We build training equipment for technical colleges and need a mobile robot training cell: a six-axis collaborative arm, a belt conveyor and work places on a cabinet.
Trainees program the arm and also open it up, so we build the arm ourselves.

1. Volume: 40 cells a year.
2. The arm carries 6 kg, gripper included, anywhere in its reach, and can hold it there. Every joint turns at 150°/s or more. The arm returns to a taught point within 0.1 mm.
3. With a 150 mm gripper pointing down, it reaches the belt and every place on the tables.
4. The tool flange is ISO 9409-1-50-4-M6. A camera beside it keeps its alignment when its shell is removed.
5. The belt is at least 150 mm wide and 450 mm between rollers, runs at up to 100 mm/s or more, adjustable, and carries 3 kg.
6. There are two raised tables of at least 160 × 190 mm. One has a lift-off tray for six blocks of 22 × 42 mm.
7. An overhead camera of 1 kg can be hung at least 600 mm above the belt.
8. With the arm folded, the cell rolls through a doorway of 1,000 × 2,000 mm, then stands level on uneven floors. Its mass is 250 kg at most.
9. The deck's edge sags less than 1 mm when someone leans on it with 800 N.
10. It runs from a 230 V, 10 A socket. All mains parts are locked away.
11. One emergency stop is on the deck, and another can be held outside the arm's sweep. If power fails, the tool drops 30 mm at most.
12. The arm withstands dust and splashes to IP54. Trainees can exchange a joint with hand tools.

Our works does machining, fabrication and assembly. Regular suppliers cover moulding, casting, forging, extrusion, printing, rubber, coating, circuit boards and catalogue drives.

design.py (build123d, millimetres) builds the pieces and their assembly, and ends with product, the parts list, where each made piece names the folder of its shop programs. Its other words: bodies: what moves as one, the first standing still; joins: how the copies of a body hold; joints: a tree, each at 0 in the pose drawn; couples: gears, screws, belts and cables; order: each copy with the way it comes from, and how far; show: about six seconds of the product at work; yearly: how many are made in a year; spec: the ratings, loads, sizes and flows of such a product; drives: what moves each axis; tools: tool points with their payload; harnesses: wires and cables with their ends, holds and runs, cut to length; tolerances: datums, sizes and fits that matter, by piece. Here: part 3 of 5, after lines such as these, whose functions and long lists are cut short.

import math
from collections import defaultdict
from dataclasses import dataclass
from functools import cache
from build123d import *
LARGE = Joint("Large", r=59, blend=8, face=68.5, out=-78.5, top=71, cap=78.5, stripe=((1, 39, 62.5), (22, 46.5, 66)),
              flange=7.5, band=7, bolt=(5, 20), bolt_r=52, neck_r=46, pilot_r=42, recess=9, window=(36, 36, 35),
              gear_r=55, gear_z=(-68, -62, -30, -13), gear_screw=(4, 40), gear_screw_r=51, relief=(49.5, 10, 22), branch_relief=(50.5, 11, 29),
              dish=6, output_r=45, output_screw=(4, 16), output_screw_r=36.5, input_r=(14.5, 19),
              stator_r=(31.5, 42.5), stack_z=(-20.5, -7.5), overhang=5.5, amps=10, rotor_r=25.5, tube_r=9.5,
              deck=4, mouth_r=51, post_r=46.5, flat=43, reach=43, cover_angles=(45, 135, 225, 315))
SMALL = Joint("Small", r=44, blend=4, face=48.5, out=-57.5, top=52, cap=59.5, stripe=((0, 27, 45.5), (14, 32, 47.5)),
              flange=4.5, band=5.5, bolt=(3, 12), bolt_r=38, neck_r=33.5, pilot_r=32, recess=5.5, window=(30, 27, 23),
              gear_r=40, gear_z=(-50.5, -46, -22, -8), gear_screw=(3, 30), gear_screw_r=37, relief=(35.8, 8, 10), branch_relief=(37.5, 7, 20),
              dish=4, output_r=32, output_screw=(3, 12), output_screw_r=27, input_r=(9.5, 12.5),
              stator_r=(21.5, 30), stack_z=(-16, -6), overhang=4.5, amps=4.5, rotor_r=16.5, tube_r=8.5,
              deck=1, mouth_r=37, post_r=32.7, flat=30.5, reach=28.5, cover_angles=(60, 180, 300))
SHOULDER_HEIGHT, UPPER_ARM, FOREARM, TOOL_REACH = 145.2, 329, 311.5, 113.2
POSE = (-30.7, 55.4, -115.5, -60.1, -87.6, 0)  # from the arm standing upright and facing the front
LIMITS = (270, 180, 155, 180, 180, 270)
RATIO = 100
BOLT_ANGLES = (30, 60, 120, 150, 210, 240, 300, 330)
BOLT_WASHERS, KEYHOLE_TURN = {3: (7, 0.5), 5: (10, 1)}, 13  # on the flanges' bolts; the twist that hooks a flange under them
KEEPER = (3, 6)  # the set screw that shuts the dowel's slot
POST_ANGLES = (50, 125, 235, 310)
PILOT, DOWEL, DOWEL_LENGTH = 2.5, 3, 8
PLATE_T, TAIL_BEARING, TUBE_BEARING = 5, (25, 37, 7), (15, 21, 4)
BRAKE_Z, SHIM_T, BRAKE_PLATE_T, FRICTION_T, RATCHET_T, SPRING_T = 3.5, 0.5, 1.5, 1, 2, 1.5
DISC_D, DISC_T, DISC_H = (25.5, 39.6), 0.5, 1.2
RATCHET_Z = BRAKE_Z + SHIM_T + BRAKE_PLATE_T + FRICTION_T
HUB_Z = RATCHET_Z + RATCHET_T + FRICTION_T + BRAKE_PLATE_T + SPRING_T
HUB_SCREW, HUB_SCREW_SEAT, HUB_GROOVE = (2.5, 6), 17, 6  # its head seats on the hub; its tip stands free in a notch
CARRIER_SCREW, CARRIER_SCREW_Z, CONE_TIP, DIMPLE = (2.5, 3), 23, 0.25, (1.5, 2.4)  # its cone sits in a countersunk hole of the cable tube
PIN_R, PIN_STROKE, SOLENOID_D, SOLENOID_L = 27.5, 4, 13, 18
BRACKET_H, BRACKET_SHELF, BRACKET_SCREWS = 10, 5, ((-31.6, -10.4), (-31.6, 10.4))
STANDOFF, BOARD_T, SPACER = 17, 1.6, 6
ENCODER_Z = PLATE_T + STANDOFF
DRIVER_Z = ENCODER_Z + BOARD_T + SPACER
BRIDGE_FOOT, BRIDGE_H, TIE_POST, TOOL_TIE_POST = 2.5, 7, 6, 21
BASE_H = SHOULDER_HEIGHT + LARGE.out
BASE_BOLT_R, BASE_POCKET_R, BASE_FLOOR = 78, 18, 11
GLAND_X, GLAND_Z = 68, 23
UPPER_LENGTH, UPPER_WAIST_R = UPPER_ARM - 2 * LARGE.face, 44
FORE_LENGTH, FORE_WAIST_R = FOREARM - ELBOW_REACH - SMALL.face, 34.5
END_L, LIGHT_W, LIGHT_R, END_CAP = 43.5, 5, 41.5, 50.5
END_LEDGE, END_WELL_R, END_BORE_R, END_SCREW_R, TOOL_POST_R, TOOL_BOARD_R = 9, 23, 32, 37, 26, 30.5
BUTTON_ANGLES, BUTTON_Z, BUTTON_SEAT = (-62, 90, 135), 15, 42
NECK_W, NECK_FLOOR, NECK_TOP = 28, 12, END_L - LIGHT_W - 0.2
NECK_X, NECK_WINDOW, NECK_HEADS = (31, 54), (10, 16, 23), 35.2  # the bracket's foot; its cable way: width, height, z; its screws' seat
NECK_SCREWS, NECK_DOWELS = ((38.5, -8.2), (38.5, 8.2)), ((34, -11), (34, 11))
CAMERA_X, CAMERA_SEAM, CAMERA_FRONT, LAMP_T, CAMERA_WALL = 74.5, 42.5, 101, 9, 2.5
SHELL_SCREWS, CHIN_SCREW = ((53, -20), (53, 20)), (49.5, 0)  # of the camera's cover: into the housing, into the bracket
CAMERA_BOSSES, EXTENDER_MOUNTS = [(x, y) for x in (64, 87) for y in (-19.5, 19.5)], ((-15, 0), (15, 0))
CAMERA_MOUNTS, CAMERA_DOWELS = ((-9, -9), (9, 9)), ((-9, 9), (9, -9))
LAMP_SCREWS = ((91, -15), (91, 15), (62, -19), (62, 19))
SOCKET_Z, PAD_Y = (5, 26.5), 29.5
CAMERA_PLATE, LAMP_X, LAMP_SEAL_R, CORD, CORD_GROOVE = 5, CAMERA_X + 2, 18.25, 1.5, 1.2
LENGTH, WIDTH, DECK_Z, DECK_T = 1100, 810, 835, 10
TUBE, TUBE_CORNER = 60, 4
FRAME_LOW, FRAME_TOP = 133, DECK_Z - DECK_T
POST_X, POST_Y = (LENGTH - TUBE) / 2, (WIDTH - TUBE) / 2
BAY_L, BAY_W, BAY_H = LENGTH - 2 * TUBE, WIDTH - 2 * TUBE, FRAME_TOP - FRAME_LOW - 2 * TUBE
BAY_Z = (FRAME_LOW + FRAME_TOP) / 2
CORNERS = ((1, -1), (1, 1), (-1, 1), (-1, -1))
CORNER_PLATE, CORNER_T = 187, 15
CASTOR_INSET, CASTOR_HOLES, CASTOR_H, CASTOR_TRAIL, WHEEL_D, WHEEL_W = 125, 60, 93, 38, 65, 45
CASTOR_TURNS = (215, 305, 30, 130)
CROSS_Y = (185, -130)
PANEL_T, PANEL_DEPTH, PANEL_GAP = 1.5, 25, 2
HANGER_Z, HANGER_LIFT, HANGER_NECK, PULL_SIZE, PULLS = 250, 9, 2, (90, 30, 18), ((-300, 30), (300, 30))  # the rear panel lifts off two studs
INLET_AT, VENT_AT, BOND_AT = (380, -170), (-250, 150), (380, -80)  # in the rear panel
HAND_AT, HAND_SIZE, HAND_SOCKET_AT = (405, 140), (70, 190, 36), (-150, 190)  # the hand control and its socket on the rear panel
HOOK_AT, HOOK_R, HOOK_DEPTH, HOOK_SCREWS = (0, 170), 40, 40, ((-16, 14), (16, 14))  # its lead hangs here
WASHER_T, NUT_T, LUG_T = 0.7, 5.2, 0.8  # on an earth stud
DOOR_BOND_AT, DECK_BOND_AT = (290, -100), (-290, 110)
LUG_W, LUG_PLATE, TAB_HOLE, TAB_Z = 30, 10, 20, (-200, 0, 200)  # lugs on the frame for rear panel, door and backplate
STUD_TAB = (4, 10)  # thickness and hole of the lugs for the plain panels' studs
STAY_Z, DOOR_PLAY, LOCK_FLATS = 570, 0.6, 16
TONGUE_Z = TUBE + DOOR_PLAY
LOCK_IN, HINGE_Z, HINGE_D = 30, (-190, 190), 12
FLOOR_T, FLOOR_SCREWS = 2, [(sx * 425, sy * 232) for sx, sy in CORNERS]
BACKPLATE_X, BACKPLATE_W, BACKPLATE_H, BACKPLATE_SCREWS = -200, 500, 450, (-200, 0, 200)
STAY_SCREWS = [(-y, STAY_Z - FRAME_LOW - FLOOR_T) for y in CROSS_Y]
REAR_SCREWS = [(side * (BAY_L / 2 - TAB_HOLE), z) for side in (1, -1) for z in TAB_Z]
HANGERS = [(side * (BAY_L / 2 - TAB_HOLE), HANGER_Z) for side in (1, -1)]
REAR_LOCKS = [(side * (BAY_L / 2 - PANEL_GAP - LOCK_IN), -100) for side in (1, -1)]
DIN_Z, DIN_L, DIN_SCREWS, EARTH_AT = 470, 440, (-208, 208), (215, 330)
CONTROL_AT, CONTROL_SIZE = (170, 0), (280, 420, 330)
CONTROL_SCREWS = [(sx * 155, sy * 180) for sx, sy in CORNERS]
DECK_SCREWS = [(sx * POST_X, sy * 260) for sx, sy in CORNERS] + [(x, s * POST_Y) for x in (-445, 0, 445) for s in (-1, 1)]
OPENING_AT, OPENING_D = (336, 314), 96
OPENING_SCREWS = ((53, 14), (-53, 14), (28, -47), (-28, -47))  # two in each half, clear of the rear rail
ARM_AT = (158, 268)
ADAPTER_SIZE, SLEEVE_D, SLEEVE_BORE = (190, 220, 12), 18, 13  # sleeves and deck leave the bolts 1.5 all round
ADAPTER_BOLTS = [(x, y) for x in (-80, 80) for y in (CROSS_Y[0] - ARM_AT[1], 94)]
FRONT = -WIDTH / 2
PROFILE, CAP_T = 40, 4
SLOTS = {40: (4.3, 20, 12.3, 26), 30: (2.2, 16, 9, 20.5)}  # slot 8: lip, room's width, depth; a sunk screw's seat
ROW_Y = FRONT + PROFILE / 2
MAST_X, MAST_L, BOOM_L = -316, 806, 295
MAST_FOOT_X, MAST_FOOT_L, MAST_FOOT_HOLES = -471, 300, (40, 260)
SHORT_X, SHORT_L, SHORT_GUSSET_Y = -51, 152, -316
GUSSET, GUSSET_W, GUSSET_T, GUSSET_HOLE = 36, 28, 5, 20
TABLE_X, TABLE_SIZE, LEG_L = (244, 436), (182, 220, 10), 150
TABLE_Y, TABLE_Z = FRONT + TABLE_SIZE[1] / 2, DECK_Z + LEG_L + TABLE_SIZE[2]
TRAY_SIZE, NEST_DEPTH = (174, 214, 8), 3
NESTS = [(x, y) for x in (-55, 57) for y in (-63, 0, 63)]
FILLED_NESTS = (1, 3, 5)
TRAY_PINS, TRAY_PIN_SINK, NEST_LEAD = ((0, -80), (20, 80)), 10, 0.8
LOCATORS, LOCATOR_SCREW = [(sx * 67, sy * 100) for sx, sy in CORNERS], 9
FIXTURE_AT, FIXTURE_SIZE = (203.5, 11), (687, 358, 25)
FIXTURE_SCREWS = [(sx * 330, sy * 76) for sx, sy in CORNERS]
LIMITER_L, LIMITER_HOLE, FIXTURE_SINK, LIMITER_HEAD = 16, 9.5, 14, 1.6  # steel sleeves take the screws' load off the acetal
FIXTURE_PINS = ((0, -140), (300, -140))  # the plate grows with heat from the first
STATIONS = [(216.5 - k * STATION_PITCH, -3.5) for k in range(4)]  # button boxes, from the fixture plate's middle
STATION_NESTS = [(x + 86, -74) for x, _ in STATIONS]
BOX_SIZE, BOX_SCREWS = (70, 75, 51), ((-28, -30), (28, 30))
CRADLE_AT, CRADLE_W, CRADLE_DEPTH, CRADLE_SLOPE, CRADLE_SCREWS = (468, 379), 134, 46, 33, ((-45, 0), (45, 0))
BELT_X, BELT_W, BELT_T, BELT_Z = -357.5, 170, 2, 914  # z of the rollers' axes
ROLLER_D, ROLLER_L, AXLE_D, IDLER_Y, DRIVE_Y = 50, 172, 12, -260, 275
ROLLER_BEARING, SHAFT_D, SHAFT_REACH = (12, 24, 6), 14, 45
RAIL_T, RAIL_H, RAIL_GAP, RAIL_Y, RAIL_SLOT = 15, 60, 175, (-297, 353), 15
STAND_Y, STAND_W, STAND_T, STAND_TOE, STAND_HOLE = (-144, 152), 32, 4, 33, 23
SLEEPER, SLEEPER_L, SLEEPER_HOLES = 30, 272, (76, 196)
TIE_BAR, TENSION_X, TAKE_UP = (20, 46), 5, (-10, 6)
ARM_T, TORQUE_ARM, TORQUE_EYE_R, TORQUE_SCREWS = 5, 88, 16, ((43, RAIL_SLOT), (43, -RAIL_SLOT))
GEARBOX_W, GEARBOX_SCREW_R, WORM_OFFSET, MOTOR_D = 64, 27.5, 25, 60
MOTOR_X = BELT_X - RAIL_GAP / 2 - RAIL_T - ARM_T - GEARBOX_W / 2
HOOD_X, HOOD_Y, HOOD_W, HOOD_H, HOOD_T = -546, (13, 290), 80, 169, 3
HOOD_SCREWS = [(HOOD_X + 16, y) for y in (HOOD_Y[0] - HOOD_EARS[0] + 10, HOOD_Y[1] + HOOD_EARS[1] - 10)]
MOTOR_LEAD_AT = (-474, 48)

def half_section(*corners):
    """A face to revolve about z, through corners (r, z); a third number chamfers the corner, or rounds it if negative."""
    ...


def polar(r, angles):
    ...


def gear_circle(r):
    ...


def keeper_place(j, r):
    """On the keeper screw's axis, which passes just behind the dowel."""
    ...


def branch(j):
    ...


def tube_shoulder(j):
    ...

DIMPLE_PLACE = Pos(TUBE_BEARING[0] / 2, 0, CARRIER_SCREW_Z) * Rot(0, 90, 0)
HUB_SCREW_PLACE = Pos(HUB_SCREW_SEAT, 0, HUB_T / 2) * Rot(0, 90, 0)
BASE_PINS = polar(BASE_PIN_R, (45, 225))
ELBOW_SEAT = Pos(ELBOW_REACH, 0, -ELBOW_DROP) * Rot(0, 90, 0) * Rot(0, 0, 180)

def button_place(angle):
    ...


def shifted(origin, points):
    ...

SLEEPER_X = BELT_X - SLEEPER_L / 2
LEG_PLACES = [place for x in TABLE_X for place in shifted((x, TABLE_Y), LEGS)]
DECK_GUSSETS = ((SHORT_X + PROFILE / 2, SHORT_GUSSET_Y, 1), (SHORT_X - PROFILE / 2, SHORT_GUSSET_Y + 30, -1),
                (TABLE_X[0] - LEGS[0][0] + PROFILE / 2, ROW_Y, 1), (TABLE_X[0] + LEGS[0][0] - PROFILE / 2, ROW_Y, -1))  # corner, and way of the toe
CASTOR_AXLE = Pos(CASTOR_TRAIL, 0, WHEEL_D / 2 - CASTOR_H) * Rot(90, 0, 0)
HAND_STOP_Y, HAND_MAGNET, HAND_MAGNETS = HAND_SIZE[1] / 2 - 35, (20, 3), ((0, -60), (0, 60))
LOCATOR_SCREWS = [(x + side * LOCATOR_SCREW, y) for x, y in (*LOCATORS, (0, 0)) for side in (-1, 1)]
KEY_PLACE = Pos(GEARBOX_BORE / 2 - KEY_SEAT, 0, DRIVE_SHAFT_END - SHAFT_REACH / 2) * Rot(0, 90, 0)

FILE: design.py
@cache
def make_dowel(d, length):
    with BuildPart() as pin:
        revolve(half_section((0, 0), (d / 2, 0, 0.1 * d), (d / 2, length, 0.1 * d), (0, length)), Axis.Z)
    return pin.part


# ---------------------------------------------------------------- where each copy stands, and how it gets there
PLACES, BODIES, SCREWS = defaultdict(list), defaultdict(list, frame=[]), {}
JOINS, JOINTS, COUPLES, DRIVES = [], [], [], []
X, Y, Z = Vector(1, 0, 0), Vector(0, 1, 0), Vector(0, 0, 1)
FLIP = Rot(180, 0, 0)


def point(frame, *xyz):
    return [round(v, 3) for v in (frame * Pos(*xyz)).position]


def way(frame, direction):
    return [round(v, 6) for v in (frame * Pos(*direction)).position - frame.position]


def join(a, b, how):
    JOINS.append([a, b, how])


class Bench:
    """A sub-assembly: it places copies on a body, and keeps the order in which they come."""

    def __init__(self, name, body="frame"):
        self.name, self.body, self.steps = name, body, []

    def copy(self, piece, place, body=None):
        PLACES[piece].append(place)
        name = f"{piece}-{len(PLACES[piece])}"
        BODIES[body or self.body].append(name)
        return name

    def step(self, copies, frame, side=Z, travel=150, path=None, **words):
        move = words or ({"path": [way(frame, leg) for leg in path]} if path else {"from": way(frame, side), "travel": travel})
        self.steps.append({"put": list(copies), **move})

    def put(self, piece, place, side=Z, travel=150, body=None, **words):
        name = self.copy(piece, place, body)
        self.step([name], place, side, travel, **words)
        return name

    def put_all(self, piece, places, side=Z, travel=150, path=None):
        names = [self.copy(piece, place) for place in places]
        self.step(names, places[0], side, travel, path)
        return names

    def screws(self, kind, size, frame, points=((0, 0),), travel=150, path=None):
        return self.put_all(screw_name(kind, *size), [frame * Pos(*p) for p in points], Z, travel, path)

    def bearing(self, piece, place, inner_body, outer_body, side=Z):
        rings = self.copy(piece + " inner ring", place, inner_body), self.copy(piece + " outer ring", place, outer_body)
        self.step(rings, place, side)
        return rings

    def fit(self, other, frame, side=Z, travel=150, **words):
        self.steps.append({"group": other.name, "steps": other.steps})
        self.step(["@" + other.name], frame, side, travel, **words)


# Adhesive-coated: the machine screws that go into the arm, the conveyor's drive and tensioner, and the lock
COATED = {"Cap screw": (HUB_SCREW, (3, 5), (3, 8), (3, 10), (3, 12), (3, 14), (3, 30), (4, 16), (4, 40), (10, 22)),
          "Countersunk screw": ((4, 16), (4, 40)), "Button screw": ((3, 6), (5, 20))}


def screw_name(kind, d, length):
    name = f"{kind} {'' if kind == 'Tapping screw' else 'M'}{d}x{length}" + ", thread lock" * ((d, length) in COATED.get(kind, ()))
    SCREWS[name] = kind, d, length
    return name


# The arm's frames: a module's housing, and its output
AXES = ("base", "shoulder", "elbow", "wrist 1", "wrist 2", "wrist 3")
MODULES = (LARGE, LARGE, LARGE, SMALL, SMALL, SMALL)
LINKS = ("frame", "shoulder link", "upper arm", "forearm", "wrist 1 link", "wrist 2 link", "end module")
TURN = [Rot(0, 0, 180 + q) for q in POSE]
BASE = Pos(*ARM_AT, DECK_Z + ADAPTER_SIZE[2])
OUTPUT_1 = BASE * Pos(0, 0, SHOULDER_HEIGHT)
JOINT_1 = OUTPUT_1 * TURN[0]
OUTPUT_2 = JOINT_1 * branch(LARGE) * Pos(0, 0, -LARGE.out)
JOINT_2 = OUTPUT_2 * TURN[1]
UPPER = JOINT_2 * branch(LARGE)
JOINT_3 = UPPER * Pos(0, 0, UPPER_LENGTH) * FLIP * branch(LARGE).inverse()
ELBOW = JOINT_3 * TURN[2] * Pos(0, 0, LARGE.out)
FORE = ELBOW * ELBOW_SEAT
JOINT_4 = FORE * Pos(0, 0, FORE_LENGTH) * FLIP * branch(SMALL).inverse()
JOINT_5 = JOINT_4 * TURN[3] * Pos(0, 0, SMALL.out) * branch(SMALL).inverse()
JOINT_6 = JOINT_5 * TURN[4] * Pos(0, 0, SMALL.out) * branch(SMALL).inverse()
END = JOINT_6 * TURN[5] * Pos(0, 0, SMALL.out) * FLIP
FRAMES = (JOINT_1, JOINT_2, JOINT_3, JOINT_4, JOINT_5, JOINT_6)
OUTPUTS = (OUTPUT_1, OUTPUT_2, *(frame * turn for frame, turn in zip(FRAMES[2:], TURN[2:])))
FITTED = []  # of each module, the copies that wires end on or are tied to

def joint_module(k):
    j, frame, out, axis = MODULES[k], FRAMES[k], OUTPUTS[k], AXES[k]
    still, turning = (LINKS[k + 1], LINKS[k]) if k < 2 else (LINKS[k], LINKS[k + 1])
    rotor_body, size, deck = axis + " rotor", j.size, frame * Pos(0, 0, j.deck)
    module, gear, output = Bench(axis + " module", still), Bench(axis + " gear", rotor_body), Bench(axis + " flange", turning)

    housing = module.put(f"{size} housing", frame)
    join(module.put("Dowel 3x8", frame * branch(j) * Pos(-j.bolt_r, 0, -DOWEL_LENGTH / 2)), housing, "press")
    stator = module.put(f"{size} motor stator", frame, -Z)
    join(stator, housing, "glue")
    unit = [gear.copy(f"{size} reducer ring", frame, still), gear.copy(f"{size} reducer output", out, turning),
            gear.copy(f"{size} wave generator", frame)]
    gear.step(unit, frame)
    shaft = gear.put(f"{size} motor shaft", frame)
    rotor = gear.put(f"{size} motor rotor", frame)
    join(shaft, unit[2], "press")  # shrunk on warm
    join(rotor, shaft, "glue")
    module.fit(gear, frame, -Z)
    module.screws("Cap screw", j.gear_screw, frame * Pos(0, 0, j.gear_z[1]) * FLIP, gear_circle(j.gear_screw_r), 60)

    flange = output.put(f"{size} output flange", out)
    tube = output.put(f"{size} cable tube", frame)
    join(tube, flange, "press")
    module.fit(output, out, -Z)
    heads = out * Pos(0, 0, j.out - PILOT + j.output_screw[0] + 0.5) * FLIP
    module.step([module.copy(screw_name("Cap screw", *j.output_screw), heads * Pos(*p), turning) for p in gear_circle(j.output_screw_r)], heads, Z, 30)

    plate = module.put(f"{size} bearing plate", deck)
    inner, _ = module.bearing("Tail bearing", deck * Pos(0, 0, BRAKE_Z - TAIL_BEARING[2]), rotor_body, still)
    join(inner, shaft, "press")
    module.put("Brake shim", deck * Pos(0, 0, BRAKE_Z), body=rotor_body)
    module.put("Brake plate", deck * Pos(0, 0, BRAKE_Z + SHIM_T), body=rotor_body)
    star = Bench(axis + " lined ratchet", axis + " ratchet")
    ratchet = star.put("Brake ratchet", deck * Pos(0, 0, RATCHET_Z))
    for face in (Pos(0, 0, RATCHET_Z) * FLIP, Pos(0, 0, RATCHET_Z + RATCHET_T)):
        lining = star.put("Friction ring", deck * face)
        join(lining, ratchet, "glue")
    module.fit(star, deck)
    springs = deck * Pos(0, 0, HUB_Z - SPRING_T)
    presser = module.put("Brake plate", springs * Pos(0, 0, -BRAKE_PLATE_T), body=rotor_body)
    if j is SMALL:
        module.put("Brake shim", springs, body=rotor_body)
    for z in (0, DISC_T) if j is LARGE else (SHIM_T,):  # 90 N each
        module.put(f"{size} brake disc spring", springs * Pos(0, 0, z - 0.1), body=rotor_body)
    hub = module.put("Encoder hub", deck * Pos(0, 0, HUB_Z), body=rotor_body)
    module.put(screw_name("Cap screw", *HUB_SCREW), deck * Pos(0, 0, HUB_Z) * HUB_SCREW_PLACE, travel=60, body=rotor_body)  # through the branch's window
    join(module.put("Motor encoder ring", deck, body=rotor_body), hub, "glue")
    _, outer = module.bearing("Tube bearing", frame * Pos(0, 0, tube_shoulder(j)), turning, rotor_body)
    join(outer, shaft, "glue")  # a slip fit with retaining compound, so that the thin bearing keeps its clearance
    sensor = Bench(axis + " output encoder", turning)
    join(sensor.put("Encoder carrier", deck), sensor.put("Output encoder ring", deck), "glue")
    module.fit(sensor, deck)  # with it off, flange and cable tube draw out, and the brake comes apart
    module.put("Carrier set screw, thread lock", deck * DIMPLE_PLACE * Pos(0, 0, CARRIER_SCREW[1] - (DIMPLE[1] - CONE_TIP) / 2), travel=60, body=turning)

    module.put("Brake bracket", deck * Pos(0, 0, PLATE_T))
    module.screws("Cap screw", (3, 14), deck * Pos(0, 0, PLATE_T + BRACKET_H), BRACKET_SCREWS)
    seat = deck * Pos(-PIN_R, 0, PLATE_T + BRACKET_H)
    solenoid, pin = module.copy("Brake solenoid", seat), module.copy("Brake pin", seat, axis + " brake pin")
    module.step([solenoid, pin], seat)

    posts = polar(j.post_r, POST_ANGLES)
    module.put_all("Lower standoff", [deck * Pos(*p, PLATE_T) for p in posts])
    module.put(f"{size} encoder board", deck * Pos(0, 0, ENCODER_Z))
    module.put_all("Upper standoff", [deck * Pos(*p, ENCODER_Z + BOARD_T) for p in posts])
    driver = module.put(f"{size} driver board", deck * Pos(0, 0, DRIVER_Z))
    top = deck * Pos(0, 0, DRIVER_Z + BOARD_T)
    module.screws("Cap screw", (3, 5), top, posts[1:3])
    bridge = module.put(f"{size} cable bridge", top)
    module.screws("Cap screw", (3, 8), top * Pos(0, 0, BRIDGE_FOOT), posts[::3])
    FITTED.append({"stator": stator, "solenoid": solenoid, "driver": driver, "bridge": bridge})

    line = {"at": point(frame, 0, 0, 0), "axis": way(frame, Z)}
    JOINTS.append({"name": axis, "type": "hinge", "on": LINKS[k], "moves": LINKS[k + 1], **line,
                   "range": [round(-LIMITS[k] - POSE[k], 1), round(LIMITS[k] - POSE[k], 1)]})  # the controller's; it must also keep the arm off the deck
    JOINTS.append({"name": rotor_body, "type": "hinge", "on": still, "moves": rotor_body, **line})
    JOINTS.append({"name": axis + " brake slip", "type": "hinge", "on": rotor_body, "moves": axis + " ratchet", **line, "holds_by": [lining, presser]})
    JOINTS.append({"name": axis + " brake pin", "type": "slide", "on": still, "moves": axis + " brake pin", "at": point(seat, 0, 0, 0),
                   "axis": way(frame, -Z), "range": [0, PIN_STROKE], "holds_by": [solenoid, pin]})  # held up by the coil, down by the unit's spring
    COUPLES.append({"follows": rotor_body, "drive": axis, "ratio": RATIO if k < 2 else -RATIO, "between": [unit[2], unit[k >= 2]], "unit": True})
    rated, peak, speed = (67, 157, 180) if j is LARGE else (24, 54, 225)
    DRIVES.append({"joint": axis, "by": [stator, rotor], "rated": rated, "peak": peak, "speed": speed, "brake": True})
    return module


def with_dowels(name, body, piece, frame, seats=()):
    bench = Bench(name, body)
    part = bench.put(piece, frame)
    for j, seat in seats:
        join(bench.put("Dowel 3x8", frame * seat * Pos(-j.bolt_r, 0, -DOWEL_LENGTH / 2)), part, "press")
    return bench


CAMERA = END * Pos(CAMERA_X, 0, CAMERA_SEAM)
EXTENDER = CAMERA * Pos(0, 0, -CAMERA_PLATE - SPACER) * FLIP
TOOL_BOARD = END * Pos(0, 0, END_LEDGE)
SOCKETS = [END * Pos(CAMERA_X, PAD_Y, z) * Rot(-90, 0, 0) for z in SOCKET_Z]
FREE_BUTTON = END * Pos(CAMERA_X, -PAD_Y, 19) * Rot(90, 0, 0)


def end_module():
    end = with_dowels("end module body", LINKS[6], "End module", END, [(SMALL, FLIP)])
    for *at, z in ((-END_SCREW_R, 0, END_L), *((*p, NECK_FLOOR) for p in NECK_DOWELS)):
        join(end.put("Dowel 3x8", END * Pos(*at, z - DOWEL_LENGTH / 2)), "End module-1", "press")
    posts = polar(TOOL_POST_R, POST_ANGLES)
    end.put("Tool board", TOOL_BOARD)
    end.screws("Button screw", (3, 6), TOOL_BOARD * Pos(0, 0, BOARD_T), posts[1:3])
    end.put("Tool cable bridge", TOOL_BOARD * Pos(0, 0, BOARD_T))
    end.screws("Cap screw", (3, 10), TOOL_BOARD * Pos(0, 0, BOARD_T + BRIDGE_FOOT), posts[::3])
    for angle in BUTTON_ANGLES:
        end.put("Module button", END * button_place(angle), travel=30)
    join(end.put("Status strip", END), "End module-1", "glue")
    camera, back = Bench("camera unit", LINKS[6]), CAMERA * Pos(0, 0, -CAMERA_PLATE)
    bracket = camera.put("Camera bracket", END)
    for pin in camera.put_all("Dowel 3x8", [back * Pos(*p) for p in CAMERA_DOWELS]):
        join(pin, bracket, "press")
    camera.put("Camera", CAMERA)
    camera.screws("Cap screw", (3, 10), back * Rot(0, 0, 90) * FLIP, CAMERA_MOUNTS)
    camera.put_all("Board spacer", [EXTENDER * Pos(*p, -SPACER) for p in EXTENDER_MOUNTS])
    camera.put("Extender board", EXTENDER)
    camera.screws("Cap screw", (3, 12), EXTENDER * Pos(0, 0, BOARD_T), EXTENDER_MOUNTS)
    end.fit(camera, END)
    end.screws("Cap screw", (3, 30), END * Pos(0, 0, NECK_HEADS), NECK_SCREWS)
    pod = Bench("camera pod", LINKS[6])
    housing = pod.put("Camera housing", END)
    for piece, place in (("Digital tool socket", SOCKETS[1]), ("Analogue tool socket", SOCKETS[0]), ("Free button", FREE_BUTTON)):
        join(pod.put(piece, place, travel=30), housing, "glue")  # potted with sealant; their M8 x 0.5 shanks are drawn plain
    end.fit(pod, END, -Z)  # neck, light ring and camera cover are bedded in sealant, which isn't drawn
    end.screws("Tapping screw", (2.9, 13), END * Pos(0, 0, CAMERA_SEAM), CAMERA_BOSSES)
    return end


def close_end_module(arm):
    arm.body = LINKS[6]
    arm.put("Light ring", END * Pos(0, 0, END_L - LIGHT_W))
    arm.put("Tool flange", END)
    arm.screws("Cap screw", (3, 10), END * Pos(0, 0, END_CAP - 3.2), polar(END_SCREW_R, (45, 135, 225, 315)))
    arm.put("Camera cover", END)
    arm.screws("Cap screw", (3, 10), END * Pos(*CHIN_SCREW, CAMERA_SEAM + 3))
    arm.screws("Tapping screw", (2.9, 13), END * Pos(0, 0, CAMERA_SEAM + 3), SHELL_SCREWS)
    arm.put("Lamp seal", END * Pos(LAMP_X, 0, CAMERA_FRONT - CORD_GROOVE / 2))
    arm.put("Camera lamp", END)
    arm.screws("Tapping screw", (2.2, 9.5), END * Pos(0, 0, CAMERA_FRONT + LAMP_T - 5), LAMP_SCREWS)


def twist_on(arm, other, j, face, side, body, sunk=0):
    """Joins other to the arm at a flange that lies on the +z side of face; side is where other comes from.

    The bolts are run into the open seat with a socket until they stand 0.5 off. The flange passes over their heads, seats on its
    pilot, and is twisted until the dowel meets the end of its slot. The keeper shuts the slot, and a spanner gives the bolts their
    last turn through the gap under the seam band."""
    seat = arm if side == Z else other
    seat.step([seat.copy(f"{j.size} link bolt, thread lock", face * Pos(*p, j.flange - sunk), body) for p in polar(j.bolt_r, BOLT_ANGLES)], face, Z, 30)
    arm.fit(other, face, side, 40)
    arm.steps[-1]["turn"] = {"at": point(face, 0, 0, 0), "axis": way(face, side), "angle": -KEYHOLE_TURN}
    arm.put("Keeper screw, thread lock", face * keeper_place(j, j.bolt_r - (DOWEL + 0.1) / 2 + KEEPER[1]), travel=20, body=body)


def twist_on_output(arm, other, k):
    j = MODULES[k]
    twist_on(arm, other, j, OUTPUTS[k] * Pos(0, 0, j.out), Z if k < 2 else -Z, LINKS[k + (k >= 2)], BOLT_WASHERS[j.bolt[0]][1])


def twist_on_link(arm, module, piece, body, j, frame, length):
    twist_on(arm, with_dowels(body + " tube", body, piece, frame), j, frame, Z, body)
    twist_on(arm, module, j, frame * Pos(0, 0, length) * FLIP, -Z, body)


def build_arm():
    arm = with_dowels("arm", "frame", "Base", BASE, [(LARGE, Pos(0, 0, BASE_H))])
    arm.put("Cable gland", BASE * Pos(GLAND_X, 0, GLAND_Z) * Rot(0, 90, 0), travel=40)
    modules = [joint_module(k) for k in range(6)]
    twist_on_output(arm, modules[0], 0)
    twist_on_output(arm, modules[1], 1)
    twist_on_link(arm, modules[2], "Upper arm", LINKS[2], LARGE, UPPER, UPPER_LENGTH)
    twist_on_output(arm, with_dowels("elbow piece", LINKS[3], "Elbow", ELBOW, [(LARGE, Location()), (SMALL, ELBOW_SEAT)]), 2)
    twist_on_link(arm, modules[3], "Forearm", LINKS[3], SMALL, FORE, FORE_LENGTH)
    twist_on_output(arm, modules[4], 3)
    twist_on_output(arm, modules[5], 4)
    twist_on_output(arm, end_module(), 5)
    close_end_module(arm)
    for module, j, frame in zip(modules, MODULES, FRAMES):
        arm.body, seam = module.body, frame * Pos(0, 0, j.top)
        cover = Bench(module.name + " cover", module.body)
        cover.put(f"{j.size} cover", seam)
        cover.put(f"{j.size} cover seal", seam * Pos(0, 0, -2.65), in_place="opened")  # seals and bands are closed rings, stretched on
        arm.fit(cover, frame, Z, 40)
        arm.screws("Button screw", (3, 6), seam * Pos(0, 0, 1.5), polar(j.cover_screw_r, j.cover_angles), 20)
        arm.put(f"{j.size} seam band", frame * Pos(0, 0, j.shoulder - j.band), in_place="opened")
    for body, j, frame, length in ((LINKS[2], LARGE, UPPER, UPPER_LENGTH), (LINKS[3], SMALL, FORE, FORE_LENGTH)):
        for z in (j.flange, length - j.flange - j.band):
            arm.put(f"{j.size} seam band", frame * Pos(0, 0, z), body=body, in_place="opened")
    return arm


WORLD = Location()
FLOOR = Pos(0, 0, FRAME_LOW + FLOOR_T)
BACKPLATE = Pos(BACKPLATE_X, 0, FRAME_LOW + FLOOR_T) * Rot(0, 0, -90) * Rot(90, 0, 0)
DIN = BACKPLATE * Pos(0, DIN_Z - FRAME_LOW - FLOOR_T, FLOOR_T)
EARTH = BACKPLATE * Pos(-EARTH_AT[0], EARTH_AT[1] - FRAME_LOW - FLOOR_T)
DIN_UNITS = {"Circuit breaker": (-170, 36, 76), "Earth terminal": (-140, 12, 60), "Power supply": (-50, 40, 110), "Safety relay": (50, 45, 110),
             "Speed controller": (150, 45, 100), "Bonding terminal": (-195, 12, 60)}  # place, width, depth
DIN_TIES = ((-100, 100), (0, -110), (100, -110))
REAR_PANEL = Pos(0, WIDTH / 2, BAY_Z) * Rot(90, 0, 0)
DOOR = Pos(-LENGTH / 2, 0, BAY_Z) * Rot(0, 0, 90) * Rot(90, 0, 0)
PIVOTS = [Pos(-LENGTH / 2 - 7, BAY_W / 2, BAY_Z + z) for z in HINGE_Z]
INLET, PANEL_EARTH = (REAR_PANEL * Pos(-x, z) for x, z in (INLET_AT, BOND_AT))
DOOR_EARTH, DECK_EARTH = DOOR * Pos(*DOOR_BOND_AT), Pos(*DECK_BOND_AT, FRAME_TOP) * FLIP
DOOR_TIE = Pos(TUBE - LENGTH / 2 - 17, BAY_W / 2, BAY_Z + 80) * Rot(90, 0, 0)
TIE_MOUNTS = [(x - 70, y) for x, y in shifted(FIXTURE_AT, STATIONS)] + [(MOTOR_LEAD_AT[0] + 70, MOTOR_LEAD_AT[1])]  # under the deck
PANEL_TIE, LOOP_TIE = REAR_PANEL * Pos(-310, -225, PANEL_T) * Rot(0, 0, 90), DIN * Pos(-165, -215) * Rot(0, 0, 90)  # of the mains wires
PLAIN_PANELS = (("Side panel", Pos(LENGTH / 2, 0, BAY_Z) * Rot(0, 0, -90) * Rot(90, 0, 0), BAY_W),
                ("Front panel", Pos(0, FRONT, BAY_Z) * Rot(0, 0, 180) * Rot(90, 0, 0), BAY_L))
HAND, HAND_SOCKET, HOOK = (REAR_PANEL * Pos(*p) * Rot(0, 180, 0) for p in (HAND_AT, HAND_SOCKET_AT, HOOK_AT))
HAND_TIE = Pos(-100, CROSS_Y[0], FRAME_TOP - TUBE) * FLIP
MOUNTS = {}  # the single tie mounts, by their use


def panel_tabs(frame, bay, heights=TAB_Z):
    """On the posts at both sides of a bay, behind the panel, with x into the post."""
    return [frame * Pos(side * bay / 2, z, PANEL_T) * Rot(0, 0, 90 - 90 * side) for side in (1, -1) for z in heights]


def build_frame(cell):
    corner_frames = [Pos(sx * LENGTH / 2, sy * WIDTH / 2, FRAME_LOW - CORNER_T) * Rot(0, 0, 90 * k) for k, (sx, sy) in enumerate(CORNERS)]
    plates = cell.put_all("Corner plate", corner_frames)
    posts = cell.put_all("Corner post", [Pos(sx * POST_X, sy * POST_Y, BAY_Z) * Rot(0, 0, 90 * k) for k, (sx, sy) in enumerate(CORNERS)])
    for plate, post in zip(plates, posts):
        join(post, plate, "weld")  # MAG, as all of the frame
    low, high, rails = FRAME_LOW + TUBE / 2, FRAME_TOP - TUBE / 2, {}
    for z, pieces in ((low, ("Short bottom rail", "Long bottom rail") * 2), (high, ("Side rail", "Rear rail", "Side rail", "Front rail"))):
        for k, (piece, (x, y)) in enumerate(zip(pieces, ((POST_X, 0), (0, POST_Y), (-POST_X, 0), (0, -POST_Y)))):
            rails[k] = cell.put(piece, Pos(x, y, z) * Rot(0, 0, 0 if y else 90), Y, 70)
            for post in (posts[k], posts[(k + 1) % 4]):
                join(rails[k], post, "weld")
    members = cell.put_all("Cross member", [Pos(0, y, high) for y in CROSS_Y])
    for member in members:
        join(member, rails[0], "weld")
        join(member, rails[2], "weld")
    for x, y in shifted(ARM_AT, ADAPTER_BOLTS):
        join(cell.put("Crush sleeve", Pos(x, y, FRAME_TOP - TUBE)), rails[1] if y > ARM_AT[1] else members[0], "weld")  # once the frame is drilled; ground flush
    for member, y in zip(members, CROSS_Y):
        join(cell.put("Backplate stay", Pos(BACKPLATE_X + LUG_PLATE, y, FRAME_TOP - TUBE) * Rot(0, -90, 0), -X, 30), member, "weld")
    door_stops = [DOOR * Rot(0, 0, 180) * Pos(BAY_W / 2, z, PANEL_DEPTH + DOOR_PLAY / 2) for z in HINGE_Z]
    for piece, places in (("Frame tab", panel_tabs(REAR_PANEL, BAY_L, (*TAB_Z, HANGER_Z)) + door_stops),
                          *(("Stud tab", panel_tabs(frame, bay)) for _, frame, bay in PLAIN_PANELS)):
        for place in places:
            corner = tuple(math.copysign(1, v) for v in tuple(place.position)[:2])
            join(cell.put(piece, place, -Z, 80), posts[CORNERS.index(corner)], "weld")
    for x, y in DECK_SCREWS:
        rail = rails[2 * (x < 0)] if abs(x) == POST_X else rails[1 + 2 * (y < 0)]
        join(cell.put("Flush rivet nut", Pos(x, y, FRAME_TOP)), rail, "crimp")  # all rivet nuts are upset by their setting tool
    door = cell.put("Door", DOOR, -Z, 60, body="door")
    for pivot in PIVOTS:
        pin, socket = cell.copy("Hinge pin", pivot), cell.copy("Hinge socket", pivot, "door")
        cell.step([pin, socket], pivot, -X, 30)
        join(pin, posts[2], "weld")  # the frame is coated after this, and really takes its rivet nuts only then
        join(socket, door, "weld")
    feet = [Pos(sx * POST_X, sy * POST_Y) for sx, sy in CORNERS]
    for k, (foot, corner, turn) in enumerate(zip(feet, corner_frames, CASTOR_TURNS), 1):
        leveller = Bench(f"foot {k}")
        leveller.put("Levelling foot", foot)
        leveller.put("Foot lock nut", foot * Pos(0, 0, FRAME_LOW - CORNER_T - 8))
        cell.fit(leveller, foot, -Z, 60)
        seat = corner * Pos(-CASTOR_INSET, CASTOR_INSET)
        fork = Pos(seat.position) * Rot(0, 0, turn)
        cell.step([cell.copy("Castor plate", seat), cell.copy("Castor fork", fork, f"castor fork {k}"),
                   cell.copy("Castor wheel", fork * CASTOR_AXLE, f"castor wheel {k}")], seat, -Z, 20)
        holes = [(sx * CASTOR_HOLES / 2, sy * CASTOR_HOLES / 2) for sx, sy in CORNERS]
        for hole in holes:
            cell.put(screw_name("Button screw", 8, 16), seat * FLIP * Pos(*hole, 4), path=[18 * Z, 1.05 * Vector(hole), 120 * Z])
        JOINTS.append({"name": f"castor swivel {k}", "type": "hinge", "on": "frame", "moves": f"castor fork {k}", "at": point(seat, 0, 0, 0), "axis": [0, 0, 1]})
        JOINTS.append({"name": f"castor wheel {k}", "type": "hinge", "on": f"castor fork {k}", "moves": f"castor wheel {k}",
                       "at": point(fork * CASTOR_AXLE, 0, 0, 0), "axis": way(fork, Y)})


def earth_stud(bench, frame, sheet, body=None):
    """The wire's lug lies between the two nuts."""
    bench.put("Earth stud", frame * FLIP, body=body)
    bench.put("Toothed washer", frame * Pos(0, 0, sheet), body=body)
    for z in (0, NUT_T + LUG_T):
        bench.put("Nut M6", frame * Pos(0, 0, sheet + WASHER_T + z), body=body)


def build_electrics(cell):
    cell.put("Cabinet floor", Pos(0, 0, FRAME_LOW), path=[70 * Z, -900 * Y])
    cell.screws("Button screw", (6, 12), FLOOR, FLOOR_SCREWS, 30)
    panel = Bench("switchgear")
    backplate = panel.put("Backplate", BACKPLATE)
    for mount in panel.put_all("Tie mount", [DIN * Pos(*p) for p in DIN_TIES]):
        join(mount, backplate, "glue")
    rail = panel.put("DIN rail", DIN)
    panel.screws("Button screw", (6, 12), DIN * Pos(0, 0, 1), [(x, 0) for x in DIN_SCREWS])
    panel.put_all("Nut M6", [DIN * Pos(x, 0, -FLOOR_T) * FLIP for x in DIN_SCREWS])
    earth_stud(panel, EARTH, FLOOR_T)
    for piece, (x, *_) in DIN_UNITS.items():
        join(panel.put(piece, DIN * Pos(x, 0)), rail, "snap")
    cell.fit(panel, WORLD, path=[-30 * X, 80 * Z, -800 * Y])
    cell.screws("Button screw", (6, 12), BACKPLATE * Pos(0, 0, FLOOR_T), STAY_SCREWS, path=[30 * Z, 800 * X])  # these earth the frame
    cell.put("Control box", FLOOR * Pos(*CONTROL_AT), path=[80 * Z, -800 * Y])
    feet = [(BACKPLATE_X - 25, y) for y in BACKPLATE_SCREWS] + shifted(CONTROL_AT, CONTROL_SCREWS)
    cell.screws("Button screw", (6, 12), FLOOR * Pos(0, 0, 2), feet, path=[90 * Z, -5 * X, -900 * Y])
    cell.put_all("Nut M6", [Pos(*p, FRAME_LOW) * FLIP for p in feet], travel=30)


DECK = Pos(0, 0, DECK_Z)
ALONG_X, ALONG_Y = Rot(0, 0, 90) * Rot(90, 0, 0), Rot(0, 0, 180) * Rot(90, 0, 0)  # a profile lying down, its +y upward


def capped(bench, piece, size, length, frame, nuts=()):
    """Fits a lying profile with its slot nuts and both end caps; nuts are (turn from the top, distance along it)."""
    bar = Bench(f"{piece.lower()} {len(PLACES[piece]) + 1}")
    profile = bar.put(piece, frame)
    for turn, z in nuts:
        slot_nut(bar, frame * Rot(0, 0, 90 + turn), size, z, length)
    for end in (frame * FLIP, frame * Pos(0, 0, length)):
        join(bar.put(f"End cap {size}", end, travel=20), profile, "press")
    bench.fit(bar, WORLD, travel=60)


def slot_nut(bench, frame, size, z, length):
    """Slides a nut into the +x slot of a profile."""
    bench.put("Slot nut", frame * Pos(size / 2 - SLOTS[size][0], 0, z) * Rot(0, 90, 0), -X, length)


def gusset(bench, frame, floor_screw):
    bench.put("Gusset", frame, X + Z, 30)
    bench.screws("Button screw", (6, 16), frame * Pos(GUSSET_T, 0, GUSSET_HOLE) * Rot(0, 90, 0), travel=20)
    bench.screws("Button screw", (6, floor_screw), frame * Pos(GUSSET_HOLE, 0, GUSSET_T), travel=40)


def build_deck(cell):
    deck = Bench("deck with legs")
    plate = deck.put("Deck", Pos(0, 0, FRAME_TOP))
    deck.put_all("Table leg", [DECK * Pos(*p) for p in LEG_PLACES])
    deck.put_all(screw_name("Countersunk screw", 8, 25), [Pos(*p, FRAME_TOP) * FLIP for p in LEG_PLACES])
    for mount in deck.put_all("Tie mount", [Pos(*p, FRAME_TOP) * FLIP for p in TIE_MOUNTS]):
        join(mount, plate, "glue")
    for grommet in deck.put_all("Deck grommet", [Pos(*p, FRAME_TOP) * FLIP for p in (*shifted(FIXTURE_AT, STATIONS), MOTOR_LEAD_AT)]):
        join(grommet, plate, "press")  # pushed in by hand
    deck.put("Toothed washer", DECK_EARTH)
    deck.put("Earth screw", DECK_EARTH * Pos(0, 0, WASHER_T + LUG_T))
    MOUNTS["hand"] = cell.put("Tie mount", HAND_TIE, path=[30 * Z, 100 * Y, -200 * Z])
    join(MOUNTS["hand"], "Cross member-1", "glue")
    cell.fit(deck, WORLD)
    cell.screws("Countersunk screw", (6, 25), DECK, DECK_SCREWS)
    for x, y, toe in DECK_GUSSETS[2:]:
        slot_nut(cell, DECK * Pos(x - toe * PROFILE / 2, y) * Rot(0, 0, 90 - 90 * toe), PROFILE, GUSSET_HOLE, LEG_L)
    start = FRONT + CAP_T
    capped(cell, "Short rail", PROFILE, SHORT_L, DECK * Pos(SHORT_X, start, PROFILE / 2) * ALONG_Y,
           [(90 * toe, y - start) for _, y, toe in DECK_GUSSETS[:2]])
    for x, y, toe in DECK_GUSSETS:
        gusset(cell, DECK * Pos(x, y) * Rot(0, 0, 90 - 90 * toe), 12)

    stand, mast, reach, seat = Bench("camera stand"), DECK * Pos(MAST_X, ROW_Y, PROFILE), PROFILE / 2 + GUSSET_HOLE, SLOTS[PROFILE][3]
    capped(stand, "Post foot rail", PROFILE, MAST_FOOT_L, DECK * Pos(MAST_FOOT_X, ROW_Y, PROFILE / 2) * ALONG_X,
           [(0, MAST_X - MAST_FOOT_X + side * reach) for side in (-1, 1)])
    stand.put("Camera post", mast)
    stand.screws("Cap screw", (8, 40), mast * FLIP * Pos(0, 0, seat))
    cell.fit(stand, WORLD, travel=60)
    cell.screws("Cap screw", (6, 35), DECK * Pos(MAST_FOOT_X, ROW_Y, seat), [(x, 0) for x in MAST_FOOT_HOLES])
    for turn in (0, 180):
        slot_nut(cell, mast * Rot(0, 0, turn), PROFILE, GUSSET_HOLE, MAST_L)
        gusset(cell, mast * Rot(0, 0, turn) * Pos(PROFILE / 2, 0), 16)
    capped(cell, "Boom", PROFILE, BOOM_L, Pos(MAST_X, start, DECK_Z + MAST_L + 1.5 * PROFILE) * ALONG_Y)
    cell.screws("Cap screw", (8, 40), mast * Pos(0, 0, MAST_L + seat))


FIXTURE = DECK * Pos(*FIXTURE_AT)
SWITCHES = [FIXTURE * Pos(*p, FIXTURE_SIZE[2] + BOX_SIZE[2]) for p in STATIONS]


def build_fixtures(cell):
    tables = [Pos(x, TABLE_Y, TABLE_Z) for x in TABLE_X]
    tops = cell.put_all("Table top", tables)
    cell.screws("Countersunk screw", (8, 25), Pos(0, 0, TABLE_Z), LEG_PLACES)
    for pin in cell.put_all("Dowel 6x16", [tables[1] * Pos(*p, -TABLE_SIZE[2]) for p in TRAY_PINS]):
        join(pin, tops[1], "press")
    pallet = Bench("pallet")
    tray = pallet.put("Tray", tables[1])
    pallet.put_all("Tray locator", [tables[1] * Pos(*p, TRAY_SIZE[2]) for p in LOCATORS])
    pallet.put("Tray grip block", tables[1] * Pos(0, 0, TRAY_SIZE[2]))
    pallet.screws("Countersunk screw", (4, 16), tables[1] * FLIP, LOCATOR_SCREWS)
    cell.fit(pallet, WORLD, travel=30)
    join(tray, tops[1], "rests")

    fixture = Bench("fixture")
    plate = fixture.put("Fixture plate", FIXTURE)
    for k, place in enumerate(SWITCHES):
        station, kind = Bench(f"station {k + 1}"), "Push button" if k else "Emergency stop"
        station.put("Button box", place * Pos(0, 0, -BOX_SIZE[2]))
        station.step([station.copy(kind + " body", place), station.copy(kind + " head", place)], place)
        station.put("Switch nut", place * Pos(0, 0, -3) * FLIP)
        fixture.fit(station, place)
    fixture.put_all(screw_name("Tapping screw", 4.2, 16), [FIXTURE * Pos(*p, 19) * FLIP for s in STATIONS for p in shifted(s, BOX_SCREWS)])
    for pin in cell.put_all("Dowel 6x16", [FIXTURE * Pos(*p, -DECK_T) for p in FIXTURE_PINS]):
        join(pin, "Deck-1", "press")
    cell.fit(fixture, WORLD)
    cell.put_all("Fixture sleeve", [FIXTURE * Pos(*p) for p in FIXTURE_SCREWS])
    cell.screws("Cap screw", (6, 25), FIXTURE * Pos(0, 0, LIMITER_L + LIMITER_HEAD), FIXTURE_SCREWS)
    for under, places in ((tray, [tables[1] * Pos(*NESTS[k], TRAY_SIZE[2] - NEST_DEPTH) for k in FILLED_NESTS]),
                          (plate, [FIXTURE * Pos(*p, FIXTURE_SIZE[2] - NEST_DEPTH) for p in STATION_NESTS])):
        for block in cell.put_all("Work block", places, travel=30):
            join(block, under, "rests")

    cradle, seat = Bench("cradle"), DECK * Pos(*CRADLE_AT)
    foot = cradle.put("Cradle foot", seat)
    join(cradle.put("Cradle tray", seat * Pos(0, CRADLE_DEPTH / 2, 2 * FLOOR_T + 1) * Rot(-CRADLE_SLOPE, 0, 0)), foot, "weld")  # TIG
    cell.fit(cradle, WORLD)
    cell.screws("Button screw", (6, 10), seat * Pos(0, 0, FLOOR_T), CRADLE_SCREWS)


SHAFTWISE = Rot(0, -90, 0)  # a roller's z points toward the motor
DRIVE_AXIS, IDLER_AXIS = Pos(BELT_X, DRIVE_Y, BELT_Z) * SHAFTWISE, Pos(BELT_X, IDLER_Y, BELT_Z) * SHAFTWISE
GEARMOTOR = Pos(MOTOR_X + GEARBOX_W / 2, DRIVE_Y, BELT_Z) * ALONG_X

def build_conveyor(cell):
    conveyor, idler, drive = Bench("conveyor"), Bench("idler", "idler roller"), Bench("drive roller", "drive roller")
    sides = [Pos(BELT_X, 0, BELT_Z) * Rot(0, turn, 0) * Pos(RAIL_GAP / 2, 0, 0) for turn in (0, 180)]
    idler_roller, axle = idler.put("Conveyor roller", IDLER_AXIS), idler.put("Idler axle", IDLER_AXIS, travel=200, body="frame")
    drive_roller, shaft = drive.put("Conveyor roller", DRIVE_AXIS), drive.put("Drive shaft", DRIVE_AXIS, travel=200)
    seated = []
    for end in (FLIP, WORLD):
        inner, outer = idler.bearing("Roller bearing", IDLER_AXIS * end * Pos(0, 0, ROLLER_L / 2 - ROLLER_BEARING[2]), "frame", idler.body)
        join(inner, axle, "press")
        join(outer, idler_roller, "press")
        hub = drive.put("Roller hub", DRIVE_AXIS * end * Pos(0, 0, ROLLER_L / 2 - ROLLER_BEARING[2]))
        join(hub, drive_roller, "press")
        join(hub, shaft, "press")
        inner, outer = drive.bearing("Roller bearing", DRIVE_AXIS * end * Pos(0, 0, RAIL_GAP / 2), drive.body, "frame")
        join(inner, shaft, "press")
        seated.append(outer)
    rails = [conveyor.put("Conveyor rail", sides[0])]
    conveyor.fit(idler, IDLER_AXIS, travel=30)
    conveyor.fit(drive, DRIVE_AXIS, travel=30)
    bars = conveyor.put_all("Tie bar", [Pos(BELT_X, y, BELT_Z) for y in STAND_Y])
    rails.append(conveyor.put("Conveyor motor rail", sides[1], X))
    outside = RAIL_GAP / 2 + RAIL_T
    for side, rail, ring, sign in zip(sides, rails, seated, (1, -1)):
        join(ring, rail, "press")
        stands = [Pos(BELT_X + sign * outside, y, BELT_Z) * Rot(0, 0, 90 * sign) * Rot(90, 0, 0) for y in STAND_Y]
        conveyor.put_all("Conveyor stand", stands, travel=30)
        conveyor.put_all(screw_name("Button screw", 5, 30), [s * Pos(0, z, STAND_T) for s in stands for z in (-RAIL_SLOT, RAIL_SLOT)], travel=40)
        conveyor.screws("Countersunk screw", (4, 40), side * Pos(TENSION_X, RAIL_Y[0], 0) * Rot(90, 0, 0), travel=60)
    middle = Pos(BELT_X, (DRIVE_Y + IDLER_Y) / 2, BELT_Z)
    bed = conveyor.put("Slider bed", middle * Pos(0, 0, TIE_BAR[1] / 2))
    for bar in bars:
        join(bed, bar, "glue")  # double-sided tape
    belt = conveyor.put("Conveyor belt", middle, in_place="threaded")  # laid round the rollers open, and spliced there

    motor = Bench("conveyor motor")
    case, sleeve = motor.copy("Gearmotor", GEARMOTOR), motor.copy("Gearmotor output", GEARMOTOR * Pos(0, 0, -0.5) * Rot(0, 0, 90), drive.body)
    motor.step([case, sleeve], GEARMOTOR)
    lever = Bench("torque arm")
    join(lever.put("Torque arm", GEARMOTOR), lever.put("Torque arm eye", GEARMOTOR * Pos(0, TORQUE_ARM) * FLIP), "weld")  # TIG
    motor.fit(lever, GEARMOTOR)
    motor.screws("Countersunk screw", (4, 16), GEARMOTOR * Pos(0, 0, ARM_T), polar(GEARBOX_SCREW_R, (45, 135, 225, 315)))
    join(conveyor.put("Drive key", DRIVE_AXIS * KEY_PLACE, travel=20, body=drive.body), shaft, "press")
    conveyor.fit(motor, GEARMOTOR, -Z)
    conveyor.screws("Button screw", (5, 20), GEARMOTOR * FLIP, TORQUE_SCREWS, 25)

    for y in STAND_Y:
        toes = [(0, SLEEPER_L / 2 + sign * (outside + STAND_HOLE)) for sign in (-1, 1)]
        capped(cell, "Conveyor sleeper", SLEEPER, SLEEPER_L, DECK * Pos(SLEEPER_X, y, SLEEPER / 2) * ALONG_X, toes)
        cell.screws("Cap screw", (6, 30), DECK * Pos(SLEEPER_X, y, SLOTS[SLEEPER][3]), [(x, 0) for x in SLEEPER_HOLES])
    cell.fit(conveyor, WORLD)
    cell.screws("Button screw", (6, 12), DECK * Pos(BELT_X, 0, SLEEPER + STAND_T),
                [(sign * (outside + STAND_HOLE), y) for sign in (-1, 1) for y in STAND_Y], 20)
    cell.put("Motor hood", DECK * Pos(HOOD_X, HOOD_Y[0]) * ALONG_X, -Z, 100)
    cell.screws("Button screw", (6, 12), DECK * Pos(0, 0, HOOD_T), HOOD_SCREWS)

    for name, body, frame in (("conveyor", drive.body, DRIVE_AXIS), ("idler", idler.body, IDLER_AXIS)):
        JOINTS.append({"name": name, "type": "hinge", "on": "frame", "moves": body, "at": point(frame, 0, 0, 0), "axis": [-1, 0, 0]})
    COUPLES.append({"follows": "idler", "drive": "conveyor", "between": [idler_roller, drive_roller], "belt": belt})
    DRIVES.append({"joint": "conveyor", "by": [case, sleeve], "rated": 4, "peak": 8, "speed": 300})


def build_panels(cell):
    """The two plain panels are nutted on from inside, through the open rear; the serrated nuts earth them."""
    for use, place, base, path in (("door", DOOR_TIE, "Corner post-3", [20 * Z, 90 * X, -300 * Z]), ("loop", LOOP_TIE, "Backplate-1", [60 * Z, 400 * Y])):
        MOUNTS[use] = cell.put("Tie mount", place, path=path)
        join(MOUNTS[use], base, "glue")
    for piece, frame, bay in PLAIN_PANELS:
        panel, seats = Bench(piece.lower()), [tab * Pos(-TAB_HOLE, 0) for tab in panel_tabs(frame, bay)]
        sheet = panel.put(piece, frame)
        for stud in panel.put_all("Weld stud", seats):
            join(stud, sheet, "weld")  # capacitor discharge, which leaves the face unmarked
        cell.fit(panel, frame, -Z, 60)
        for seat in seats:
            way_out = [Vector(way(seat, 130 * Z)), Vector(way(seat, -50 * X)), 900 * Y]
            cell.step([cell.copy("Flange nut M6", seat * Pos(0, 0, STUD_TAB[0]))], WORLD, path=way_out)
    cell.put_all("Hanger screw", [REAR_PANEL * Pos(*p, PANEL_T) * FLIP for p in HANGERS])
    rear = Bench("rear panel")
    sheet = rear.put("Rear panel", REAR_PANEL)
    for fitting in (rear.put("Mains inlet", INLET, -Z), *rear.put_all("Panel pull", [REAR_PANEL * Pos(*p) for p in PULLS], -Z)):
        join(sheet, fitting, "snap")
    MOUNTS["panel"] = rear.put("Tie mount", PANEL_TIE)
    join(MOUNTS["panel"], sheet, "glue")
    earth_stud(rear, PANEL_EARTH, PANEL_T)
    rear.put("Hand control socket", HAND_SOCKET)
    rear.put("Socket nut", HAND_SOCKET * FLIP * Pos(0, 0, PANEL_T))
    rear.put("Lead hook", HOOK)
    rear.screws("Button screw", (6, 12), HOOK * Pos(0, 0, 3), HOOK_SCREWS)
    rear.put_all("Nut M6", [HOOK * Pos(*p, -PANEL_T) * FLIP for p in HOOK_SCREWS])
    for n, (x, z) in enumerate(REAR_LOCKS, 1):  # drawn unlocked, as the panel goes on; the key turns the tongues behind the posts
        lock, tongue = REAR_PANEL * Pos(x, z), f"rear lock tongue {n}"
        body, spindle = rear.copy("Door lock body", lock), rear.copy("Door lock spindle", lock, tongue)
        rear.step([body, spindle], lock, -Z)
        rear.put("Door lock nut", lock * Pos(0, 0, PANEL_T), travel=70)
        rear.put("Door lock tongue", lock * Pos(0, 0, TONGUE_Z) * Rot(0, 0, 90), travel=30, body=tongue)
        rear.put(screw_name("Button screw", 5, 20), lock * Pos(0, 0, TONGUE_Z + 3), travel=30, body=tongue)
        JOINTS.append({"name": f"rear lock {n}", "type": "hinge", "on": "frame", "moves": tongue, "at": point(lock, 0, 0, 0),
                       "axis": way(lock, math.copysign(1, x) * Z), "range": [0, 90], "holds_by": [body, spindle]})
    cell.fit(rear, REAR_PANEL, path=[HANGER_LIFT * Y, -90 * Z])
    cell.screws("Button screw", (6, 12), REAR_PANEL * FLIP, REAR_SCREWS)
    hand = Bench("hand control")
    case = hand.copy("Hand control", HAND)
    hand.step([case, hand.copy("Hand control stop head", HAND * Pos(0, HAND_STOP_Y, HAND_SIZE[2]))], HAND)
    for magnet in hand.put_all("Hand control magnet", [HAND * Pos(*p) for p in HAND_MAGNETS], -Z, 20):
        join(magnet, case, "glue")
        join(magnet, sheet, "magnet")
    cell.fit(hand, HAND)


def build_door_lock(cell):
    lock = DOOR * Pos(LOCK_IN + PANEL_GAP - BAY_W / 2, 0)
    body, spindle = cell.copy("Door lock body", lock, "door"), cell.copy("Door lock spindle", lock, "lock tongue")
    cell.step([body, spindle], lock, -Z)
    cell.put("Door lock nut", lock * Pos(0, 0, PANEL_T), travel=70, body="door")
    cell.put("Door lock tongue", lock * Pos(0, 0, TONGUE_Z), path=[120 * Z, -300 * X], body="lock tongue")
    cell.put(screw_name("Button screw", 5, 20), lock * Pos(0, 0, TONGUE_Z + 3), travel=30, body="lock tongue")
    earth_stud(cell, DOOR_EARTH, PANEL_T, "door")
    JOINTS.append({"name": "door", "type": "hinge", "on": "frame", "moves": "door", "at": point(PIVOTS[0], 0, 0, 0), "axis": [0, 0, -1],
                   "range": [0, 190], "after": {"door lock": 90}, "holds_by": "hand"})
    JOINTS.append({"name": "door lock", "type": "hinge", "on": "door", "moves": "lock tongue", "at": point(lock, 0, 0, 0), "axis": [1, 0, 0],
                   "range": [0, 90], "holds_by": [body, spindle]})  # stops and detent are inside the bought lock


CELL = Bench("cell")
build_frame(CELL)
build_door_lock(CELL)
build_electrics(CELL)
build_deck(CELL)
build_fixtures(CELL)
build_conveyor(CELL)
CELL.put("Arm adapter", DECK * Pos(*ARM_AT))
CELL.screws("Countersunk screw", (10, 100), BASE, ADAPTER_BOLTS)
for part, z in (("Washer M10", 0), ("Lock nut M10", 2)):
    CELL.put_all(part, [Pos(*p, FRAME_TOP - TUBE - z) * FLIP for p in shifted(ARM_AT, ADAPTER_BOLTS)], travel=40)
for dowel in CELL.put_all("Dowel 6x16", [BASE * Pos(*p, -10) for p in BASE_PINS]):
    join(dowel, "Arm adapter-1", "press")
CELL.fit(build_arm(), WORLD, travel=60)
for bolt in polar(BASE_BOLT_R, (45, 135, 225, 315)):
    CELL.put(screw_name("Cap screw", 10, 22), BASE * Pos(*bolt, BASE_FLOOR), path=[30 * Z, 1.5 * Vector(bolt)])
for part, side in (("Front cable plate", -1), ("Rear cable plate", 1)):  # they close round the robot cable
    CELL.put(part, DECK * Pos(*OPENING_AT), path=[side * 30 * Y, 80 * Z])
CELL.put_all(screw_name("Button screw", 6, 16), [Pos(*p, FRAME_TOP) * FLIP for p in shifted(OPENING_AT, OPENING_SCREWS)],
             path=[100 * Z, -900 * Y])  # in through the open rear, under its rail
build_panels(CELL)


# ---------------------------------------------------------------- wiring
# 230 V 10 A: fused inlet, two-pole breaker, then the control box and the 24 V supply.
#   Two wires that share a terminal are crimped in one twin ferrule.
# Earth goes to the backplate's stud; rear panel, door and deck have wires of their own, the frame its screws, the plain panels their nuts.
# 48 V, 10 A by the control box's electronic fuse (20 A for two seconds): AWG16 through base and shoulder to the elbow.
#   A 5 A fuse on the elbow's driver board feeds the wrists and the tool board through AWG20. That outlet, J8, is the arm's only
#   Micro-Fit, so the thin lead fits no unfused socket; J1 and J3 are JST VH with one pin-out. J8 stays empty in base and shoulder.
# EtherCAT: two twisted pairs, from port B (J4) of each driver board to port A (J2) of the next board.
# Camera: a spiral-screened pair for USB, and two loose wires for its 5 V. They are part of each joint's harness, and part at a plug pair
#   under each cover and in the end module. Each harness is threaded through its module before the next link goes on.
# Through the joints all wires lie loose, with no jacket or braid, so that each twists about its own small diameter. The worst is
#   wrist 3: 270 degrees on 135 mm of axis, 2000 a metre; the 1 mm torsion pairs bear 2000, and AWG20 2500.
# Each driver board makes 12 V for its gates and 3.3 V for its logic. It feeds its motor from J5 (large: 0.14 N m/A rms, 10 A,
#   15 A for two seconds; small: 0.11 N m/A, 4.5 A, 6.5 A). At full speed, 3000 and 3750 rpm, the back EMF peaks at 36 V between
#   lines, of the 44 V that the bridge can give. It feeds its brake from J6 through a 0.25 A fuse, and reads both encoders through
#   the header under it; it stops the arm if they part by 0.2 degrees at the joint.
# The motor's ring has as many poles as the rotor; the output's is absolute within a quarter turn. The encoder board's memory keeps
#   their calibration, the joint's zero and its last angle, quarter turns included, so a joint may be turned 45 degrees either way
#   without power; one that has been moved so doesn't start until its pose is confirmed.
# The tool board makes 24 V 1.5 A, with a resettable 0.75 A fuse for each tool socket and three self-protected outputs,
#   and 5 V 0.6 A for the camera's lamp and the status lamps, and reads the four buttons. The lamps' plugs are JST SH 2 and 3;
#   of the JST GH plugs only the buttons' are alike, and they have one pin-out.
# 24 V 5 A: supply, safety relay, speed controller, conveyor motor. The belt runs only while the control box gives RUN and a speed.
# The emergency stops on the deck and on the hand control lie in series in both channels of the safety relay, which cuts the conveyor
#   and, by the control box, the 48 V and RUN. Unplugging the hand control does the same.
# RESET, START and PAUSE are on the hand control alone, whose 3 m lead reaches well outside the arm's sweep. RESET only gives the
#   power back; nothing moves before START. The three black buttons on the deck are plain inputs for the exercises.
HARNESSES = []
COLOURS = ("orange", "yellow", "blue", "violet", "green", "white", "pink", "black")


def harness(name, after, ends, holds, runs, wires=(), cables=(), sleeved=(), cover="braid"):
    """Each run is its start, the points that the fitter leads it by, and its end; CUT_LENGTHS has their free lengths."""
    runs = [[start, length, *rest] for (start, *rest), length in zip(runs, CUT_LENGTHS[name], strict=True)]
    HARNESSES.append({"name": name, "after": after, "ends": ends, "holds": holds, "wires": list(wires), "cables": list(cables),
                      "runs": [{"via": run, "cover": cover} if n in sleeved else run for n, run in enumerate(runs)]})


def end_on(copy, by, frame, at, out, row=X, **words):
    return {"on": copy, "by": by, "at": point(frame, *at), "out": way(frame, out), "row": way(frame, row), **words}


def socket_of(board, ref, **words):
    return {"board": board, "ref": ref, **words}


def tie_on(copy, frame, at, along):
    return {"tie": copy, "at": point(frame, *at), "along": way(frame, along)}


def led(frame, *places):
    return [point(frame, *p) for p in places]


def board_top(k):
    return FRAMES[k] * Pos(0, 0, MODULES[k].deck + DRIVER_Z + BOARD_T)


def passage(k, through_axis):
    """The way out of module k from under its cover."""
    j = MODULES[k]
    if through_axis:
        return led(FRAMES[k], (0, 0, j.deck + ENCODER_Z), (0, 0, j.out + 8))
    return led(FRAMES[k], (j.flat + 3.8, 0, j.deck + ENCODER_Z), (j.flat + 7.5, 0, 5))


def link_passage(k):
    """The way through the link that follows module k."""
    return {1: led(UPPER, (0, 0, 10), (0, 0, UPPER_LENGTH - 10)),
            2: led(ELBOW, (14, 0, -38)) + led(FORE, (0, 0, 10), (0, 0, FORE_LENGTH - 10))}.get(k, [])


ARM_HARNESSES = ("Robot cable", *(f"Arm, {a} to {b}" for a, b in zip(AXES, (*AXES[1:], "tool"))), "Camera cable")


def camera_plug(k, tag, frame, out, body):
    """One half of the plug pair in module k; the end module is the seventh."""
    mate = f"{ARM_HARNESSES[k + 1]}.camera out" if tag == "in" else f"{ARM_HARNESSES[k]}.camera in"
    return {"by": "PicoBlade 5", "at": point(frame, 0, 0, 0), "out": way(frame, out), "row": way(frame, Y), "mates": mate, "body": body}


def once_fitted(group, things):
    return {name: {**words, "after": group} for name, words in things.items()}
